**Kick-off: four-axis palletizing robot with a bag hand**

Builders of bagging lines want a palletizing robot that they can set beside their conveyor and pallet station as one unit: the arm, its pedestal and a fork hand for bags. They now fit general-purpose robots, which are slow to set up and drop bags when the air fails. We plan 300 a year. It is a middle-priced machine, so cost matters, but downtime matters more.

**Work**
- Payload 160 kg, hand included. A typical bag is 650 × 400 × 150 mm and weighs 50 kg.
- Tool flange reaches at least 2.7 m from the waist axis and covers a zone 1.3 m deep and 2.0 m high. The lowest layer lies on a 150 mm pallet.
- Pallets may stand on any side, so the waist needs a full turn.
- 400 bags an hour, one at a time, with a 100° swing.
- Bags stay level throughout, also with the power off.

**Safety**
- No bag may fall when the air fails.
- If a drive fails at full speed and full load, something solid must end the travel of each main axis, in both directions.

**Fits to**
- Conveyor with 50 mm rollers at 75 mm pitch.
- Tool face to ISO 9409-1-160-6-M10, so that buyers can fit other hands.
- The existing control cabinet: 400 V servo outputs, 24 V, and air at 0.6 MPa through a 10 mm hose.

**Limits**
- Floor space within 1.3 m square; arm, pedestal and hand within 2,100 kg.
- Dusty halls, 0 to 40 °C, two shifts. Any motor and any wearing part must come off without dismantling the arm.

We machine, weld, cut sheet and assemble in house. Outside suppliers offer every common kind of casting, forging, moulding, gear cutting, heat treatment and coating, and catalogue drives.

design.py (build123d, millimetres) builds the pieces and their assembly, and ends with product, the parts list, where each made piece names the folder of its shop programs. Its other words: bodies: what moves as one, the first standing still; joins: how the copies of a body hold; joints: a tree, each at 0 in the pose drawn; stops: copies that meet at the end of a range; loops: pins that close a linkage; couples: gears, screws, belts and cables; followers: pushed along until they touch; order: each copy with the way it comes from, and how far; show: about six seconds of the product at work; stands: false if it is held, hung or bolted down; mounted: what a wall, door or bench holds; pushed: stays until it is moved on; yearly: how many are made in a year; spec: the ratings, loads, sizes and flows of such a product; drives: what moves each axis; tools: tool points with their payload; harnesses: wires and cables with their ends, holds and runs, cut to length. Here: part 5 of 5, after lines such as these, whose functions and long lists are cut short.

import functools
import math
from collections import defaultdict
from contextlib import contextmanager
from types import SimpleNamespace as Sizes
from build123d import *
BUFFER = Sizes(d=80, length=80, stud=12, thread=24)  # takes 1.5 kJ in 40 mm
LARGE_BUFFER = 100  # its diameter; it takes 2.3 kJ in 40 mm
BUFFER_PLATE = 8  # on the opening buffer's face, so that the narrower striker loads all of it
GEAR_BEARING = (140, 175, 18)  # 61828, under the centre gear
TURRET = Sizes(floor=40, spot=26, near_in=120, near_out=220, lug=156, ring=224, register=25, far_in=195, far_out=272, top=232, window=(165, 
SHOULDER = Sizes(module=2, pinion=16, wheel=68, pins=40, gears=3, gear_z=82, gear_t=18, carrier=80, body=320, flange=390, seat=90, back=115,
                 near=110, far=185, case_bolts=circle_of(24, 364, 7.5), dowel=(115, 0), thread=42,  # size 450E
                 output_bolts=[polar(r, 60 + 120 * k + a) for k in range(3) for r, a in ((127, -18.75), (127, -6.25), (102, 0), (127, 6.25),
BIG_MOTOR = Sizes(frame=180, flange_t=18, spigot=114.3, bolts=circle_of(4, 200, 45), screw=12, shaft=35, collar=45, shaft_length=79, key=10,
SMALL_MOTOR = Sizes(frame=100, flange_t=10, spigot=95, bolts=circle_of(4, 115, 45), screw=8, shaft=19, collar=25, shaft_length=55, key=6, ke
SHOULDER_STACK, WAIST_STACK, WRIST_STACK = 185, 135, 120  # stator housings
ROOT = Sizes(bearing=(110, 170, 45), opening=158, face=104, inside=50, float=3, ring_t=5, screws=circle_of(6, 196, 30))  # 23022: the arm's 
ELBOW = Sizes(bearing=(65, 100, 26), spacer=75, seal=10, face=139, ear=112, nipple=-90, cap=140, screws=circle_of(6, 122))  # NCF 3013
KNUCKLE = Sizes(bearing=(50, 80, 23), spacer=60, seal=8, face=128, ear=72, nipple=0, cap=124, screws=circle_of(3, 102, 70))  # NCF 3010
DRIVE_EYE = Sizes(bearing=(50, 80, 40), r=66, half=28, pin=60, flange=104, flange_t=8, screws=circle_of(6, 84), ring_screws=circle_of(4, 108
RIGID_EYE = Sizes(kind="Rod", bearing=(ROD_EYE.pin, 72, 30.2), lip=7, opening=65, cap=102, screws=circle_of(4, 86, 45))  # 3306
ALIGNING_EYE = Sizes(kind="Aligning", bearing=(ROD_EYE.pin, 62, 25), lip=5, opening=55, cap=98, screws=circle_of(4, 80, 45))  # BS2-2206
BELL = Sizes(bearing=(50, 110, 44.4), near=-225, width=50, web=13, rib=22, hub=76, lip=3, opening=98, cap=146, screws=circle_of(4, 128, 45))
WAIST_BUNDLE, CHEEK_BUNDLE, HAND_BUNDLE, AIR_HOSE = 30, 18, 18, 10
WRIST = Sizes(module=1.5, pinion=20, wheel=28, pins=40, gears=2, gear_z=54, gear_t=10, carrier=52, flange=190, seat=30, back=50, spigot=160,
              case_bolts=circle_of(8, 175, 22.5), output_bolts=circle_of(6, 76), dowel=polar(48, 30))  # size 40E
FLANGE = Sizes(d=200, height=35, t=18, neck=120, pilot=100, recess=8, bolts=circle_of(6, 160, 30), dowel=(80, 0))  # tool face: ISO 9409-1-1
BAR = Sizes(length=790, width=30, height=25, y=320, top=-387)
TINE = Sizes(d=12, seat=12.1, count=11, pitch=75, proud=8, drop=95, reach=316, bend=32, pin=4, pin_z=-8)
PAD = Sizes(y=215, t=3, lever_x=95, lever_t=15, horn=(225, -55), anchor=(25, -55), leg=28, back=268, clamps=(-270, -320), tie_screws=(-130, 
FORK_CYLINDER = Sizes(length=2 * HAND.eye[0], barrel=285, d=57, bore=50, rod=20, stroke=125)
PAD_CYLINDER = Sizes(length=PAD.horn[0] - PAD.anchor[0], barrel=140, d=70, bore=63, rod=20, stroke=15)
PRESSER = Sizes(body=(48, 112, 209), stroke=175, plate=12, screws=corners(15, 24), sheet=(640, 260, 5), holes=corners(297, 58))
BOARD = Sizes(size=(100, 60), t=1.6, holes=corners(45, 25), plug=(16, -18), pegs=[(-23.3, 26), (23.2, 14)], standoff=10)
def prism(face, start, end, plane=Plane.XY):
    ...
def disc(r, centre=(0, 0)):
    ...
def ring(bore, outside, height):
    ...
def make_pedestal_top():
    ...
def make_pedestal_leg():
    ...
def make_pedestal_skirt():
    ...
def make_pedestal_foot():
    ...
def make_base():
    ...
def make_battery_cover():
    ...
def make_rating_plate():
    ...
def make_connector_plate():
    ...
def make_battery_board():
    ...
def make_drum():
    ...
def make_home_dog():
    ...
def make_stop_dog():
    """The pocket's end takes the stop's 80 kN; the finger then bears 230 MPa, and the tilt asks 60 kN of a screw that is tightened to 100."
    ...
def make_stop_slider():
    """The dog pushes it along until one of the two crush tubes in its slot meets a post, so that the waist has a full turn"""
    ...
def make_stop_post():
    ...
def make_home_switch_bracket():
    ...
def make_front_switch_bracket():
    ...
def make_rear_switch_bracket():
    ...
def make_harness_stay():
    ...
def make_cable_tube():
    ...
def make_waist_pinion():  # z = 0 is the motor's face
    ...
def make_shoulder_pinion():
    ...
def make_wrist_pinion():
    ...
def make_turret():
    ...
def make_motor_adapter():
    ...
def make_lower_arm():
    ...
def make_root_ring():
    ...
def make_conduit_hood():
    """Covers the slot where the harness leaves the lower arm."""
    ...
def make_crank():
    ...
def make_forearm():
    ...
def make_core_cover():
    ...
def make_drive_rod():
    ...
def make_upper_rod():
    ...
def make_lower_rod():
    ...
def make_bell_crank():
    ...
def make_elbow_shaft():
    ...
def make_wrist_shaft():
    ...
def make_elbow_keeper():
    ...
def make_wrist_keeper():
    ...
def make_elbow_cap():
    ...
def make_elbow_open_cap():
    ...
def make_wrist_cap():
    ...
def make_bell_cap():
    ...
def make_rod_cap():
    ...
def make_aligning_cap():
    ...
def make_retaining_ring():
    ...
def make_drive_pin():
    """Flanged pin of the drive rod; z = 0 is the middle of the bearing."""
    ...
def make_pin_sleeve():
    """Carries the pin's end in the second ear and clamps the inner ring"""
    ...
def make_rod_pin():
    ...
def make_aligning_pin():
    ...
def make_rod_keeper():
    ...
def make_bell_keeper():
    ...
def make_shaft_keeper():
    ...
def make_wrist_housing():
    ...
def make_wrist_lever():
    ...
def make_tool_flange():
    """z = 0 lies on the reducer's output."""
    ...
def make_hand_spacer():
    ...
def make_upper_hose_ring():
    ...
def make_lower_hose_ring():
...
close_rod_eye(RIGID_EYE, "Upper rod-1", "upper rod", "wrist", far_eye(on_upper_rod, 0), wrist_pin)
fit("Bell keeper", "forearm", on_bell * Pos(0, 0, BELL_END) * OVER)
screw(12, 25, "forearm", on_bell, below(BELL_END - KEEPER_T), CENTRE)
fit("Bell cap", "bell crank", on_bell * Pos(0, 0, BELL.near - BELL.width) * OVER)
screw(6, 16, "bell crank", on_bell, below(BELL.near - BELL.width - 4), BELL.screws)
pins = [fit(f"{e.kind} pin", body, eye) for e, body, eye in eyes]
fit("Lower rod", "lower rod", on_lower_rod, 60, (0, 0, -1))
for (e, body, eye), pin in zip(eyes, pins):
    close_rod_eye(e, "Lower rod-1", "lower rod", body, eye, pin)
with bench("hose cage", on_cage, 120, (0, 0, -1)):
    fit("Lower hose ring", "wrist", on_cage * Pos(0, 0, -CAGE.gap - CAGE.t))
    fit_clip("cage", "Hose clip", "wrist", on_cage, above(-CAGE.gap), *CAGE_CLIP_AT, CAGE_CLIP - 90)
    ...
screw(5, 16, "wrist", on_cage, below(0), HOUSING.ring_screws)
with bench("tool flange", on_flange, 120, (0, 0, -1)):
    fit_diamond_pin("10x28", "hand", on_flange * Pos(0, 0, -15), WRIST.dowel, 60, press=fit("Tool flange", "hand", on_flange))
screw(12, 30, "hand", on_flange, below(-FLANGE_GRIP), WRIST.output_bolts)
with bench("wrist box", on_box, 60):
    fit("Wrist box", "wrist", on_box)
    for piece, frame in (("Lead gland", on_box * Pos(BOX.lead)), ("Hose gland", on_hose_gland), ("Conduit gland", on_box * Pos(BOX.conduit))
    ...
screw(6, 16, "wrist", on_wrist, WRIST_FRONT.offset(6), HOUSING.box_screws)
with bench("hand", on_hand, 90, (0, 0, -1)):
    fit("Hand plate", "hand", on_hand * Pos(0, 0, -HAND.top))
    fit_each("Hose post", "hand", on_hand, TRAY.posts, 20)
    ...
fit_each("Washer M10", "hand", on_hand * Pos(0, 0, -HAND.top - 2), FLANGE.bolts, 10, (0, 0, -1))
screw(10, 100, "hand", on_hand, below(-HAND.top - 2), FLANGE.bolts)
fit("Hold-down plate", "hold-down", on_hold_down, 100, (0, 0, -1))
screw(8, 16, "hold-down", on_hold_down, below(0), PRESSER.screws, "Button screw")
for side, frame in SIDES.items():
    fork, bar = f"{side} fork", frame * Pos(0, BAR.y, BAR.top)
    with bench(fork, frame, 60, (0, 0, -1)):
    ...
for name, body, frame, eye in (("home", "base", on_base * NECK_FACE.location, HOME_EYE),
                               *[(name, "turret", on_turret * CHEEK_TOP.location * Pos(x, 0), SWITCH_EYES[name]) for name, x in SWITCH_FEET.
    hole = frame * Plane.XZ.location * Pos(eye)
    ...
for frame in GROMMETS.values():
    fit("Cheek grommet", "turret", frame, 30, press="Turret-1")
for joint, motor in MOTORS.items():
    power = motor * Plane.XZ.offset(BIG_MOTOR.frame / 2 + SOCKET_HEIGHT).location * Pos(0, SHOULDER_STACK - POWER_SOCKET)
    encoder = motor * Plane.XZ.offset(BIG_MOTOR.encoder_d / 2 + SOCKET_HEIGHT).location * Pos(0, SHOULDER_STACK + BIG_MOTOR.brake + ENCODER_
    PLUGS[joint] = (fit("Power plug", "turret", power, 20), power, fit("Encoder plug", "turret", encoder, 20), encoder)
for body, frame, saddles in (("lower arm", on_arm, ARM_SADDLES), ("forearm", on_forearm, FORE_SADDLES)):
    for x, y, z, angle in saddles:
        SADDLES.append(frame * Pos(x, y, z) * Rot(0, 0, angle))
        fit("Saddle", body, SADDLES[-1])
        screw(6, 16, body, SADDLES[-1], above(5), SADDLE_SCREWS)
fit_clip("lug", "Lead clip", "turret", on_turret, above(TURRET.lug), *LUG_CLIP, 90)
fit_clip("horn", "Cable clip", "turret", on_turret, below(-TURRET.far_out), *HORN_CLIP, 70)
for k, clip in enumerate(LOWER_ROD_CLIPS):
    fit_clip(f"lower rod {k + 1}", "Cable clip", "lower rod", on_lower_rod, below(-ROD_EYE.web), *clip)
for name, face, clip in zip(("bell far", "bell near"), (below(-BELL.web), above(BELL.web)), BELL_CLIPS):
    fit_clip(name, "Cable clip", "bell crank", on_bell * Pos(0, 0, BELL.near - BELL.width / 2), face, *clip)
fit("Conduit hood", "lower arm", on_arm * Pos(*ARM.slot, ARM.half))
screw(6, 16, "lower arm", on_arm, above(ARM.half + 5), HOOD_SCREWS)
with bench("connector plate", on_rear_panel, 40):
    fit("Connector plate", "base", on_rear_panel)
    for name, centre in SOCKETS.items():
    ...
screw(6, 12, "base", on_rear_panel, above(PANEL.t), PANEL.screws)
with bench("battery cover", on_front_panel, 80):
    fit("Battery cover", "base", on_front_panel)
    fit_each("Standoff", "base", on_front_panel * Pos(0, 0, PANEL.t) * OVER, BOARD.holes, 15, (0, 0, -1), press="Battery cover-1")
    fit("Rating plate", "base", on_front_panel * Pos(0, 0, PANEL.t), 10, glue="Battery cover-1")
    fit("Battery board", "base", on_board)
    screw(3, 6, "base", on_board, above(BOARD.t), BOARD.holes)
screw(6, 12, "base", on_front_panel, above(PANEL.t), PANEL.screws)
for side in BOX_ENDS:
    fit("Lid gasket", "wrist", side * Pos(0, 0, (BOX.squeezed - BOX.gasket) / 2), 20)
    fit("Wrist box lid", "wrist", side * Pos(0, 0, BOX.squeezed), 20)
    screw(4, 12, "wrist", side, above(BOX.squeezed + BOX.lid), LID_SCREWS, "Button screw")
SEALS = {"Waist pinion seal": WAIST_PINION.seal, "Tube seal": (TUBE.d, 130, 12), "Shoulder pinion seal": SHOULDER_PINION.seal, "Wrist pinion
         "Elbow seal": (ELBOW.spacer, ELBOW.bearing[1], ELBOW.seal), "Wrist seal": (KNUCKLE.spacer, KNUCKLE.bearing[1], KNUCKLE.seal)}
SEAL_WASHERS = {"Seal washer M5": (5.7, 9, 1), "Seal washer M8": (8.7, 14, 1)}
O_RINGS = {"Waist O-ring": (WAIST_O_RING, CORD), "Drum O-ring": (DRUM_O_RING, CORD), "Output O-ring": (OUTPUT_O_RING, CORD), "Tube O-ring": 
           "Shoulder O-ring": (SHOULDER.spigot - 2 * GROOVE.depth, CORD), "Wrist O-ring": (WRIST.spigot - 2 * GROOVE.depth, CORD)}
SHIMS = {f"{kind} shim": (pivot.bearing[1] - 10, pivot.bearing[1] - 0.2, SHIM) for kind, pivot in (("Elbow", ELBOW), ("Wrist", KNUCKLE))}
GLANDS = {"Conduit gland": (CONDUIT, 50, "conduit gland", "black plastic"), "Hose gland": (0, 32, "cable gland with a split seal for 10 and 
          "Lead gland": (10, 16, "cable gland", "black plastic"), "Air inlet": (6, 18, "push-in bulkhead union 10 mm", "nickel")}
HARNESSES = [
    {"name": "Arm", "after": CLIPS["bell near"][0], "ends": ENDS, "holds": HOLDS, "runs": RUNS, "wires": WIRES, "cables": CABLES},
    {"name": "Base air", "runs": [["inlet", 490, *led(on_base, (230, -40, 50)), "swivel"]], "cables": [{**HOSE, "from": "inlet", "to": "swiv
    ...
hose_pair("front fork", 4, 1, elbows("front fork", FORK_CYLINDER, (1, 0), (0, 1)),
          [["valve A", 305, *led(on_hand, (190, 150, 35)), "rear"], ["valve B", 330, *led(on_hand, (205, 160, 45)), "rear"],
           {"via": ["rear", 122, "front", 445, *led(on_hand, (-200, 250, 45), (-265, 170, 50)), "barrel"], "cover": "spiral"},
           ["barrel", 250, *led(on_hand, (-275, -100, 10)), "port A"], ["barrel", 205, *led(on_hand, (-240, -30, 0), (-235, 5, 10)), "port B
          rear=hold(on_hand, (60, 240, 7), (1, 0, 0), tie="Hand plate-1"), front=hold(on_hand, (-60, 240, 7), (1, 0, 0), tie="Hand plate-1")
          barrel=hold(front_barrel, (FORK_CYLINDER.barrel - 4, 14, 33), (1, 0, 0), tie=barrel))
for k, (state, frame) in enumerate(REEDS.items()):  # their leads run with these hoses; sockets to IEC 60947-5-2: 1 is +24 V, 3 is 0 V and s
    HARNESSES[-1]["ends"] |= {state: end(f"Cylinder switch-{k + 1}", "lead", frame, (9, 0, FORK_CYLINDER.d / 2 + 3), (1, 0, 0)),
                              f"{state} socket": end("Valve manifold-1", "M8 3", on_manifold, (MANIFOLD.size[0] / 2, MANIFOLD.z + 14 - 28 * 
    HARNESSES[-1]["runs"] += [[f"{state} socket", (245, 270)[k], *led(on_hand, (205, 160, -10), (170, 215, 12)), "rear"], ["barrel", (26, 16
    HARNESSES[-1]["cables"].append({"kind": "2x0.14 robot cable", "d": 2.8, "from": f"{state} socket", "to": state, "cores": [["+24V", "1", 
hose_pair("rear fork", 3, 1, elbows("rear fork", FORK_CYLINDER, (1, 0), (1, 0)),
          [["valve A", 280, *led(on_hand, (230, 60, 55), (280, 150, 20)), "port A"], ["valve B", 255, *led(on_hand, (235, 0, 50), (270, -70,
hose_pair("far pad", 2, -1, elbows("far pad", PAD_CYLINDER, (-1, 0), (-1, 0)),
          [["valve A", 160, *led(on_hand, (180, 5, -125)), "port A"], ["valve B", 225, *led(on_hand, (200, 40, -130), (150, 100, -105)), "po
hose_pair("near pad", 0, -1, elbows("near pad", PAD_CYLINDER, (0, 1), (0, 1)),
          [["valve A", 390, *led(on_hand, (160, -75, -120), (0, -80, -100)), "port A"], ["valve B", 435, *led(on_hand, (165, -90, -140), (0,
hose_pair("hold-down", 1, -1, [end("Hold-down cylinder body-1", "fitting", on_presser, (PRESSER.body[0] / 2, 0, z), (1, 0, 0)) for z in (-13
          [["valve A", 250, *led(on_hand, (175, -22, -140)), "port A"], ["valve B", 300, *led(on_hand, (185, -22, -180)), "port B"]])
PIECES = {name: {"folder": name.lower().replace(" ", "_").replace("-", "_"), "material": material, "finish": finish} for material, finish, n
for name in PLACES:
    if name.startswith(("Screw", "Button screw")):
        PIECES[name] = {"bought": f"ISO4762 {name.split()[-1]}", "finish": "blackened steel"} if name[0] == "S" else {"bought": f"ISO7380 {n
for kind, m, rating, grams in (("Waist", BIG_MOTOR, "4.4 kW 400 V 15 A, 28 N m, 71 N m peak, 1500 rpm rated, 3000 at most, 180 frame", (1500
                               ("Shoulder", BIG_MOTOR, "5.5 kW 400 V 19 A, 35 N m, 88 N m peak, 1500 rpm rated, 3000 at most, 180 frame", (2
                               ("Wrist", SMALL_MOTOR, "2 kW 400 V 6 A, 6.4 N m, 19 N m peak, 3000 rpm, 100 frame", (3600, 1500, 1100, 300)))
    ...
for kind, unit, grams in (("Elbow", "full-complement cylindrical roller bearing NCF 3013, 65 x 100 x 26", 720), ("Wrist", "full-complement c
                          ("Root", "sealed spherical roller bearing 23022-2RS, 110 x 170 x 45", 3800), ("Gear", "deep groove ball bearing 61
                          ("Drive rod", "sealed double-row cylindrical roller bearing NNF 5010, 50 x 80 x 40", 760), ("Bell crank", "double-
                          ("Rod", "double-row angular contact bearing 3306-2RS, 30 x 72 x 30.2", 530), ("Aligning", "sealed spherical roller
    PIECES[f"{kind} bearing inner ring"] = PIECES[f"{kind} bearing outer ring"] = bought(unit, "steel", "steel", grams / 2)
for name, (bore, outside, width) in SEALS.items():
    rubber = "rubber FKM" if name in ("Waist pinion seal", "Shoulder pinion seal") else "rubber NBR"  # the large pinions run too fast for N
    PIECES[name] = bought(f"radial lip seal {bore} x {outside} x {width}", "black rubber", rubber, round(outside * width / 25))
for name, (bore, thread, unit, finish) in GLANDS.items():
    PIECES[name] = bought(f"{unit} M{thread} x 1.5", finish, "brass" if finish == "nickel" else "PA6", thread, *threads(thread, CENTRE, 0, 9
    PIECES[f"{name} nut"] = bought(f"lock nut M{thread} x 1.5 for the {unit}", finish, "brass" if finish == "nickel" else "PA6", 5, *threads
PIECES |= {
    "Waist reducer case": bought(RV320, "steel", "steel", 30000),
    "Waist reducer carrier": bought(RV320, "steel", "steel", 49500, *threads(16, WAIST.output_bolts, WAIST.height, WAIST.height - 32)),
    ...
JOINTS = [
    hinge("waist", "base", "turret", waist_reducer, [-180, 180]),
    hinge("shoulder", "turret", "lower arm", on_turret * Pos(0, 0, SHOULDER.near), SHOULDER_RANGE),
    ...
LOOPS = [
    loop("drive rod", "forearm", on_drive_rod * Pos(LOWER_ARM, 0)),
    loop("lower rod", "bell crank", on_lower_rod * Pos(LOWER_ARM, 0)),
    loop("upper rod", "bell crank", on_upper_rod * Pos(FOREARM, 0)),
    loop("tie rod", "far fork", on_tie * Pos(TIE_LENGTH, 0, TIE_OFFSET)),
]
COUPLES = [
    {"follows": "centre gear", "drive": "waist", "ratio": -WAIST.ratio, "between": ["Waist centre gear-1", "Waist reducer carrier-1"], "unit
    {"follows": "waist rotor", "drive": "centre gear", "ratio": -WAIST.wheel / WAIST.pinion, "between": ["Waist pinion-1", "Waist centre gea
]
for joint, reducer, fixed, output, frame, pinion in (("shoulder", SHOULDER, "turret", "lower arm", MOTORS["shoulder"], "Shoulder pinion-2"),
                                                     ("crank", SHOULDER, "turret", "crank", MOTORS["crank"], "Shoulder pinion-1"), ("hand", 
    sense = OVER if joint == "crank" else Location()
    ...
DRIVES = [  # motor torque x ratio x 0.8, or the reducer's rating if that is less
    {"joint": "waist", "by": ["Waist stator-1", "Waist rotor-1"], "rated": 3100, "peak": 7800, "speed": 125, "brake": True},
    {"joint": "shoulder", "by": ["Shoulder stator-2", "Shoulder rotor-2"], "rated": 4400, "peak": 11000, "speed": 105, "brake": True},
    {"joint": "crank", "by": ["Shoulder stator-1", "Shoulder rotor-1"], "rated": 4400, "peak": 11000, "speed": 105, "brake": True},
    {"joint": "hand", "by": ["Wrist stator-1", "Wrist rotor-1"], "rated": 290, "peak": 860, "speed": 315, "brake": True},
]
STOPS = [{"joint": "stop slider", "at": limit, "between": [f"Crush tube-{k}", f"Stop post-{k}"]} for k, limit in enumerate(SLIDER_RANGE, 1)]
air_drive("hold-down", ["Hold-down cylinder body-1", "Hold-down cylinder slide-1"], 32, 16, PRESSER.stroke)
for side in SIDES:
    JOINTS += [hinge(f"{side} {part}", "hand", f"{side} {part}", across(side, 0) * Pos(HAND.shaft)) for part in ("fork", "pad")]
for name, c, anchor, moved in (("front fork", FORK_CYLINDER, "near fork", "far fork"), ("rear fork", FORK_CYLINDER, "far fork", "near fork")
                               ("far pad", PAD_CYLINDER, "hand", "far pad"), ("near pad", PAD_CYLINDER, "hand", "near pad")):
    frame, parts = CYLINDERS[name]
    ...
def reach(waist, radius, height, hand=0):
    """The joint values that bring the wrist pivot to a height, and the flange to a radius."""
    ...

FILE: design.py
def grip(opening):
    return {"front fork cylinder": FORK_CYLINDER.stroke * opening, "far pad cylinder": PAD_CYLINDER.stroke * opening, "near pad cylinder": PAD_CYLINDER.stroke * opening,
            "hold-down": PRESSER.stroke * max(opening, 0.4)}


SHOW = [
    {"move": reach(0, 1600, 1330, 4) | grip(1), "seconds": 1.3},
    {"move": grip(0), "seconds": 0.5},
    {"move": reach(0, 1700, 2200, 4), "seconds": 0.8},
    {"move": reach(100, 2400, 2000, 94), "seconds": 1.4},
    {"move": reach(100, 2400, 1100, 94), "seconds": 0.8},
    {"move": grip(1), "seconds": 0.5},
    {"move": reach(100, 2100, 2200, 94), "seconds": 0.8},
    {"move": {name: 0 for name in reach(0, 1600, 1330) | grip(0)}, "seconds": 1.4},
]


def copies(piece, shape):
    return [frame * shape for frame in PLACES[piece]]


if __name__ == "__main__":
    assembly = Compound(children=[
        *copies("Pedestal foot", make_pedestal_foot()),  # Pedestal foot
        *copies("Pedestal leg", make_pedestal_leg()),  # Pedestal leg
        *copies("Pedestal skirt", make_pedestal_skirt()),  # Pedestal skirt
        *copies("Pedestal top", make_pedestal_top()),  # Pedestal top
        *copies("Dowel 16x40", make_dowel(16, 40)),  # Dowel 16x40
        *copies("Diamond pin 16x40", make_diamond_pin(16, 40, 18)),  # Diamond pin 16x40
        *copies("Base", make_base()),  # Base
        *copies("Waist pinion seal", make_lip_seal(*SEALS["Waist pinion seal"])),  # Waist pinion seal
        *copies("Tube seal", make_lip_seal(*SEALS["Tube seal"])),  # Tube seal
        *copies("Gear bearing inner ring", inner_ring(*GEAR_BEARING)),  # Gear bearing inner ring
        *copies("Gear bearing outer ring", outer_ring(*GEAR_BEARING)),  # Gear bearing outer ring
        *copies("Grease nipple", make_grease_nipple()),  # Grease nipple
        *copies("Drain plug", make_drain_plug()),  # Drain plug
        *copies("Waist stator", make_stator(BIG_MOTOR, WAIST_STACK)),  # Waist stator
        *copies("Waist rotor", make_rotor(BIG_MOTOR, WAIST_STACK)),  # Waist rotor
        *copies("Waist brake", make_brake(BIG_MOTOR)),  # Waist brake
        *copies("Waist encoder", make_encoder(BIG_MOTOR)),  # Waist encoder
        *copies("Waist pinion", make_waist_pinion()),  # Waist pinion
        *copies("Keeper gasket", ring(44, 52, 0.5)),  # Keeper gasket
        *copies("Shaft keeper", make_shaft_keeper()),  # Shaft keeper
        *copies("Seal washer M8", ring(*SEAL_WASHERS["Seal washer M8"])),  # Seal washer M8
        *copies("Grommet", make_grommet()),  # Grommet
        *copies("Harness clip", make_clip(CLIP_BORES["Harness clip"])),  # Harness clip
        *copies("Lead clip", make_clip(CLIP_BORES["Lead clip"])),  # Lead clip
        *copies("Air swivel body", make_swivel_body()),  # Air swivel body
        *copies("Air swivel spindle", make_swivel_spindle()),  # Air swivel spindle
        *copies("Harness stay", make_harness_stay()),  # Harness stay
        *copies("Waist O-ring", make_o_ring(*O_RINGS["Waist O-ring"])),  # Waist O-ring
        *copies("Waist reducer case", make_waist_case()),  # Waist reducer case
        *copies("Waist reducer carrier", make_waist_carrier()),  # Waist reducer carrier
        *copies("Waist centre gear", make_centre_gear()),  # Waist centre gear
        *copies("Nut M16", make_nut(16, 24, 14.8)),  # Nut M16
        *copies("Jack screw", hexagon_bolt(16, JACK_LENGTH, 24, 10)),  # Jack screw
        *copies("Drum O-ring", make_o_ring(*O_RINGS["Drum O-ring"])),  # Drum O-ring
        *copies("Drum", make_drum()),  # Drum
        *copies("Tube O-ring", make_o_ring(*O_RINGS["Tube O-ring"])),  # Tube O-ring
        *copies("Cable tube", make_cable_tube()),  # Cable tube
        *copies("Home dog", make_home_dog()),  # Home dog
        *copies("Stop dog", make_stop_dog()),  # Stop dog
        *copies("Stop slider", make_stop_slider()),  # Stop slider
        *copies("Crush tube", make_crush_tube()),  # Crush tube
        *copies("Stop post", make_stop_post()),  # Stop post
        *copies("Turret", make_turret()),  # Turret
        *copies("Buffer", make_buffer(BUFFER.d)),  # Buffer
        *copies("Large buffer", make_buffer(LARGE_BUFFER)),  # Large buffer
        *copies("Buffer plate", prism(disc(LARGE_BUFFER / 2), 0, BUFFER_PLATE)),  # Buffer plate
        *copies("Crank", make_crank()),  # Crank
        *copies("Drive rod", make_drive_rod()),  # Drive rod
        *copies("Drive rod bearing inner ring", inner_ring(*DRIVE_EYE.bearing)),  # Drive rod bearing inner ring
        *copies("Drive rod bearing outer ring", outer_ring(*DRIVE_EYE.bearing)),  # Drive rod bearing outer ring
        *copies("Retaining ring", make_retaining_ring()),  # Retaining ring
        *copies("Drive pin", make_drive_pin()),  # Drive pin
        *copies("Pin sleeve", make_pin_sleeve()),  # Pin sleeve
        *copies("Shoulder reducer case", make_shoulder_case()),  # Shoulder reducer case
        *copies("Shoulder reducer carrier", make_shoulder_carrier()),  # Shoulder reducer carrier
        *copies("Shoulder crankshaft gear", make_crankshaft_gear(SHOULDER, 36)),  # Shoulder crankshaft gear
        *copies("Output O-ring", make_o_ring(*O_RINGS["Output O-ring"])),  # Output O-ring
        *copies("Shoulder O-ring", make_o_ring(*O_RINGS["Shoulder O-ring"])),  # Shoulder O-ring
        *copies("Motor adapter", make_motor_adapter()),  # Motor adapter
        *copies("Shoulder pinion seal", make_lip_seal(*SEALS["Shoulder pinion seal"])),  # Shoulder pinion seal
        *copies("Shoulder stator", make_stator(BIG_MOTOR, SHOULDER_STACK)),  # Shoulder stator
        *copies("Shoulder rotor", make_rotor(BIG_MOTOR, SHOULDER_STACK)),  # Shoulder rotor
        *copies("Shoulder brake", make_brake(BIG_MOTOR)),  # Shoulder brake
        *copies("Shoulder encoder", make_encoder(BIG_MOTOR)),  # Shoulder encoder
        *copies("Shoulder pinion", make_shoulder_pinion()),  # Shoulder pinion
        *copies("Lower arm", make_lower_arm()),  # Lower arm
        *copies("Root bearing inner ring", inner_ring(*ROOT.bearing)),  # Root bearing inner ring
        *copies("Root bearing outer ring", outer_ring(*ROOT.bearing)),  # Root bearing outer ring
        *copies("Root ring", make_root_ring()),  # Root ring
        *copies("Forearm", make_forearm()),  # Forearm
        *copies("Elbow shaft", make_elbow_shaft()),  # Elbow shaft
        *copies("Elbow keeper", make_elbow_keeper()),  # Elbow keeper
        *copies("Elbow spacer", make_seal_track(ELBOW)),  # Elbow spacer
        *copies("Elbow seal", make_lip_seal(*SEALS["Elbow seal"])),  # Elbow seal
        *copies("Elbow bearing inner ring", inner_ring(*ELBOW.bearing)),  # Elbow bearing inner ring
        *copies("Elbow bearing outer ring", outer_ring(*ELBOW.bearing)),  # Elbow bearing outer ring
        *copies("Elbow shim", ring(*SHIMS["Elbow shim"])),  # Elbow shim
        *copies("Elbow cap", make_elbow_cap()),  # Elbow cap
        *copies("Elbow open cap", make_elbow_open_cap()),  # Elbow open cap
        *copies("V-ring", ring(ELBOW.bearing[0] - 6, 70, 7)),  # V-ring
        *copies("Core cover", make_core_cover()),  # Core cover
        *copies("Wrist housing", make_wrist_housing()),  # Wrist housing
        *copies("Wrist O-ring", make_o_ring(*O_RINGS["Wrist O-ring"])),  # Wrist O-ring
        *copies("Wrist reducer case", make_wrist_case()),  # Wrist reducer case
        *copies("Wrist reducer carrier", make_wrist_carrier()),  # Wrist reducer carrier
        *copies("Wrist crankshaft gear", make_crankshaft_gear(WRIST, 18)),  # Wrist crankshaft gear
        *copies("Wrist pinion seal", make_lip_seal(*SEALS["Wrist pinion seal"])),  # Wrist pinion seal
        *copies("Wrist stator", make_stator(SMALL_MOTOR, WRIST_STACK)),  # Wrist stator
        *copies("Wrist rotor", make_rotor(SMALL_MOTOR, WRIST_STACK)),  # Wrist rotor
        *copies("Wrist brake", make_brake(SMALL_MOTOR)),  # Wrist brake
        *copies("Wrist encoder", make_encoder(SMALL_MOTOR)),  # Wrist encoder
        *copies("Wrist pinion", make_wrist_pinion()),  # Wrist pinion
        *copies("Seal washer M5", ring(*SEAL_WASHERS["Seal washer M5"])),  # Seal washer M5
        *copies("Dowel 10x28", make_dowel(10, 28)),  # Dowel 10x28
        *copies("Diamond pin 10x28", make_diamond_pin(10, 28, 14)),  # Diamond pin 10x28
        *copies("Wrist lever", make_wrist_lever()),  # Wrist lever
        *copies("Washer M12", ring(13, 24, 2.5)),  # Washer M12
        *copies("Tool flange", make_tool_flange()),  # Tool flange
        *copies("Wrist shaft", make_wrist_shaft()),  # Wrist shaft
        *copies("Wrist keeper", make_wrist_keeper()),  # Wrist keeper
        *copies("Wrist spacer", make_seal_track(KNUCKLE)),  # Wrist spacer
        *copies("Wrist seal", make_lip_seal(*SEALS["Wrist seal"])),  # Wrist seal
        *copies("Wrist bearing inner ring", inner_ring(*KNUCKLE.bearing)),  # Wrist bearing inner ring
        *copies("Wrist bearing outer ring", outer_ring(*KNUCKLE.bearing)),  # Wrist bearing outer ring
        *copies("Wrist shim", ring(*SHIMS["Wrist shim"])),  # Wrist shim
        *copies("Wrist cap", make_wrist_cap()),  # Wrist cap
        *copies("Rod pin", make_rod_pin()),  # Rod pin
        *copies("Aligning pin", make_aligning_pin()),  # Aligning pin
        *copies("Bell crank", make_bell_crank()),  # Bell crank
        *copies("Bell crank bearing inner ring", inner_ring(*BELL.bearing)),  # Bell crank bearing inner ring
        *copies("Bell crank bearing outer ring", outer_ring(*BELL.bearing)),  # Bell crank bearing outer ring
        *copies("Upper rod", make_upper_rod()),  # Upper rod
        *copies("Rod bearing inner ring", inner_ring(*RIGID_EYE.bearing)),  # Rod bearing inner ring
        *copies("Rod bearing outer ring", outer_ring(*RIGID_EYE.bearing)),  # Rod bearing outer ring
        *copies("Aligning bearing inner ring", inner_ring(*ALIGNING_EYE.bearing)),  # Aligning bearing inner ring
        *copies("Aligning bearing outer ring", outer_ring(*ALIGNING_EYE.bearing)),  # Aligning bearing outer ring
        *copies("Rod keeper", make_rod_keeper()),  # Rod keeper
        *copies("Rod cap", make_rod_cap()),  # Rod cap
        *copies("Aligning cap", make_aligning_cap()),  # Aligning cap
        *copies("Cable clip", make_clip(CLIP_BORES["Cable clip"])),  # Cable clip
        *copies("Bell keeper", make_bell_keeper()),  # Bell keeper
        *copies("Bell cap", make_bell_cap()),  # Bell cap
        *copies("Lower rod", make_lower_rod()),  # Lower rod
        *copies("Lower hose ring", make_lower_hose_ring()),  # Lower hose ring
        *copies("Hose post", make_hose_post()),  # Hose post
        *copies("Hose tray", make_hose_tray()),  # Hose tray
        *copies("Hose drum", make_hose_drum()),  # Hose drum
        *copies("Upper hose ring", make_upper_hose_ring()),  # Upper hose ring
        *copies("Box plate", make_box_plate()),  # Box plate
        *copies("Wrist box", make_wrist_box()),  # Wrist box
        *copies("Conduit gland", make_gland(*GLANDS["Conduit gland"][:2])),  # Conduit gland
        *copies("Conduit gland nut", make_lock_nut(GLANDS["Conduit gland"][1])),  # Conduit gland nut
        *copies("Hose gland", make_hose_gland()),  # Hose gland
        *copies("Hose gland nut", make_lock_nut(GLANDS["Hose gland"][1])),  # Hose gland nut
        *copies("Lead gland", make_gland(*GLANDS["Lead gland"][:2])),  # Lead gland
        *copies("Lead gland nut", make_lock_nut(GLANDS["Lead gland"][1])),  # Lead gland nut
        *copies("Lamp", make_lamp()),  # Lamp
        *copies("Lamp nut", make_lock_nut(22)),  # Lamp nut
        *copies("Hand plate", make_hand_plate()),  # Hand plate
        *copies("End plate", make_end_plate()),  # End plate
        *copies("Fork bearing inner ring", ring(25, 33.6, 15)),  # Fork bearing inner ring
        *copies("Fork bearing outer ring", ring(33.7, 52, 15)),  # Fork bearing outer ring
        *copies("Pivot sleeve", make_pivot_sleeve()),  # Pivot sleeve
        *copies("Short sleeve", make_short_sleeve()),  # Short sleeve
        *copies("Pad cylinder barrel", make_barrel(PAD_CYLINDER)),  # Pad cylinder barrel
        *copies("Pad cylinder rod", make_piston(PAD_CYLINDER)),  # Pad cylinder rod
        *copies("Washer M8", ring(8.4, 16, 1.6)),  # Washer M8
        *copies("Hold-down cylinder body", make_presser_body()),  # Hold-down cylinder body
        *copies("Hold-down cylinder slide", make_presser_slide()),  # Hold-down cylinder slide
        *copies("Valve manifold", make_valve_manifold()),  # Valve manifold
        *copies("Inner spacer", make_inner_spacer()),  # Inner spacer
        *copies("Pad lever", make_pad_lever()),  # Pad lever
        *copies("Pad bush", make_bush()),  # Pad bush
        *copies("Pad tie", make_pad_tie()),  # Pad tie
        *copies("Side pad", make_side_pad()),  # Side pad
        *copies("Clamp lever", make_clamp_lever()),  # Clamp lever
        *copies("Fork shaft", make_fork_shaft()),  # Fork shaft
        *copies("Outer spacer", make_outer_spacer()),  # Outer spacer
        *copies("Key", make_key()),  # Key
        *copies("Fork lever", make_fork_lever()),  # Fork lever
        *copies("Fork cylinder barrel", make_barrel(FORK_CYLINDER, lock=True)),  # Fork cylinder barrel
        *copies("Fork cylinder rod", make_piston(FORK_CYLINDER)),  # Fork cylinder rod
        *copies("Lock cylinder barrel", make_barrel(FORK_CYLINDER, lock=True)),  # Lock cylinder barrel
        *copies("Lock cylinder rod", make_piston(FORK_CYLINDER)),  # Lock cylinder rod
        *copies("Cylinder switch", make_cylinder_switch()),  # Cylinder switch
        *copies("Tie rod", make_tie_rod()),  # Tie rod
        *copies("Nut M12", make_nut(12, 18, 10.8)),  # Nut M12
        *copies("Rod end", make_rod_end()),  # Rod end
        *copies("Hand spacer", make_hand_spacer()),  # Hand spacer
        *copies("Hose clip", make_clip(CLIP_BORES["Hose clip"])),  # Hose clip
        *copies("Washer M10", ring(10.5, 20, 2)),  # Washer M10
        *copies("Hold-down plate", make_hold_down_plate()),  # Hold-down plate
        *copies("Tine bar", make_tine_bar()),  # Tine bar
        *copies("Tine", make_tine()),  # Tine
        *copies("Spring pin", ring(2.4, TINE.pin, BAR.width)),  # Spring pin
        *copies("Bar angle", make_bar_angle()),  # Bar angle
        *copies("Conduit rest", make_conduit_rest()),  # Conduit rest
        *copies("Nut M8", make_nut(8, 13, 6.8)),  # Nut M8
        *copies("Home switch bracket", make_home_switch_bracket()),  # Home switch bracket
        *copies("Proximity switch", make_proximity_switch()),  # Proximity switch
        *copies("Switch nut", make_nut(12, 18, 6)),  # Switch nut
        *copies("Front switch bracket", make_front_switch_bracket()),  # Front switch bracket
        *copies("Rear switch bracket", make_rear_switch_bracket()),  # Rear switch bracket
        *copies("Cheek grommet", ring(CHEEK_BUNDLE, TURRET.window_d + 3, 20)),  # Cheek grommet
        *copies("Power plug", make_power_plug()),  # Power plug
        *copies("Encoder plug", make_encoder_plug()),  # Encoder plug
        *copies("Saddle", make_saddle()),  # Saddle
        *copies("Conduit hood", make_conduit_hood()),  # Conduit hood
        *copies("Connector plate", make_connector_plate()),  # Connector plate
        *copies("Power socket", make_socket("power")),  # Power socket
        *copies("Signal socket", make_socket("signal")),  # Signal socket
        *copies("Air inlet", make_gland(*GLANDS["Air inlet"][:2])),  # Air inlet
        *copies("Air inlet nut", make_lock_nut(GLANDS["Air inlet"][1])),  # Air inlet nut
        *copies("Earth stud", hexagon_bolt(6, 16, 10, 4)),  # Earth stud
        *copies("Lock washer M6", ring(6.4, 11, 0.7)),  # Lock washer M6
        *copies("Nut M6", make_nut(6, 10, 5.2)),  # Nut M6
        *copies("Battery cover", make_battery_cover()),  # Battery cover
        *copies("Rating plate", make_rating_plate()),  # Rating plate
        *copies("Standoff", ring(3, 4.2, BOARD.standoff)),  # Standoff
        *copies("Battery board", make_battery_board()),  # Battery board
        *copies("Lid gasket", make_lid_gasket()),  # Lid gasket
        *copies("Wrist box lid", make_wrist_box_lid()),  # Wrist box lid
        *copies("Button screw M4x8", button_screw(4, 8)),  # Button screw M4x8
        *copies("Button screw M4x12", button_screw(4, 12)),  # Button screw M4x12
        *copies("Button screw M5x12", button_screw(5, 12)),  # Button screw M5x12
        *copies("Button screw M6x12", button_screw(6, 12)),  # Button screw M6x12

        *copies("Button screw M6x40", button_screw(6, 40)),  # Button screw M6x40
        *copies("Button screw M8x16", button_screw(8, 16)),  # Button screw M8x16
        *copies("Button screw M8x30", button_screw(8, 30)),  # Button screw M8x30
        *copies("Screw M3x6", cap_screw(3, 6)),  # Screw M3x6
        *copies("Screw M5x16", cap_screw(5, 16)),  # Screw M5x16
        *copies("Screw M5x25", cap_screw(5, 25)),  # Screw M5x25
        *copies("Screw M5x55", cap_screw(5, 55)),  # Screw M5x55
        *copies("Screw M6x12", cap_screw(6, 12)),  # Screw M6x12
        *copies("Screw M6x14", cap_screw(6, 14)),  # Screw M6x14
        *copies("Screw M6x16", cap_screw(6, 16)),  # Screw M6x16
        *copies("Screw M6x20", cap_screw(6, 20)),  # Screw M6x20
        *copies("Screw M6x40", cap_screw(6, 40)),  # Screw M6x40
        *copies("Screw M8x20", cap_screw(8, 20)),  # Screw M8x20
        *copies("Screw M8x25", cap_screw(8, 25)),  # Screw M8x25
        *copies("Screw M8x35", cap_screw(8, 35)),  # Screw M8x35
        *copies("Screw M8x50", cap_screw(8, 50)),  # Screw M8x50
        *copies("Screw M8x65", cap_screw(8, 65)),  # Screw M8x65
        *copies("Screw M8x70", cap_screw(8, 70)),  # Screw M8x70
        *copies("Screw M10x45", cap_screw(10, 45)),  # Screw M10x45
        *copies("Screw M10x100", cap_screw(10, 100)),  # Screw M10x100
        *copies("Screw M12x25", cap_screw(12, 25)),  # Screw M12x25
        *copies("Screw M12x30", cap_screw(12, 30)),  # Screw M12x30
        *copies("Screw M12x35", cap_screw(12, 35)),  # Screw M12x35
        *copies("Screw M12x55", cap_screw(12, 55)),  # Screw M12x55
        *copies("Screw M12x60", cap_screw(12, 60)),  # Screw M12x60
        *copies("Screw M12x70", cap_screw(12, 70)),  # Screw M12x70
        *copies("Screw M12x90", cap_screw(12, 90)),  # Screw M12x90
        *copies("Screw M12x140", cap_screw(12, 140)),  # Screw M12x140
        *copies("Screw M16x30", cap_screw(16, 30)),  # Screw M16x30
        *copies("Screw M16x50", cap_screw(16, 50)),  # Screw M16x50
        *copies("Screw M16x55", cap_screw(16, 55)),  # Screw M16x55
        *copies("Screw M16x65", cap_screw(16, 65)),  # Screw M16x65
        *copies("Screw M16x100", cap_screw(16, 100)),  # Screw M16x100
        *copies("Screw M20x75", cap_screw(20, 75)),  # Screw M20x75
    ])

product = {
    "name": "Four-axis palletizing robot with bag hand",
    "yearly": 300,
    "pieces": PIECES,
    "bodies": dict(BODIES),
    "joins": JOINS,
    "joints": JOINTS,
    "loops": LOOPS,
    "couples": COUPLES,
    "followers": [{"joint": "stop slider", "between": ["Stop slider-1", "Stop dog-1"], "pushed": True}],
    "stops": STOPS,
    "drives": DRIVES,
    "tools": [{"on": "Tool flange-1", "at": at(on_flange, z=-FLANGE.height), "payload_kg": 160}],  # the hand is part of these 160 kg
    "harnesses": HARNESSES,
    "order": ORDER[0],
    "show": SHOW,
    "stands": False,
    "mounted": [f"Pedestal foot-{k + 1}" for k in range(4)],
    "spec": {
        "grams": 1250000 + 370000 + 50000,  # arm, pedestal and hand: estimates
        "mates": [["Tool flange-1", "PCD 160"]],
        "loads": [{"on": "Tine-6", "newtons": 95, "way": [0, 0, -1], "at": at(on_hand, 0, PAD.y / 2, BAR.top - TINE.drop)}],  # its share of 105 kg at 2 g
    },
}
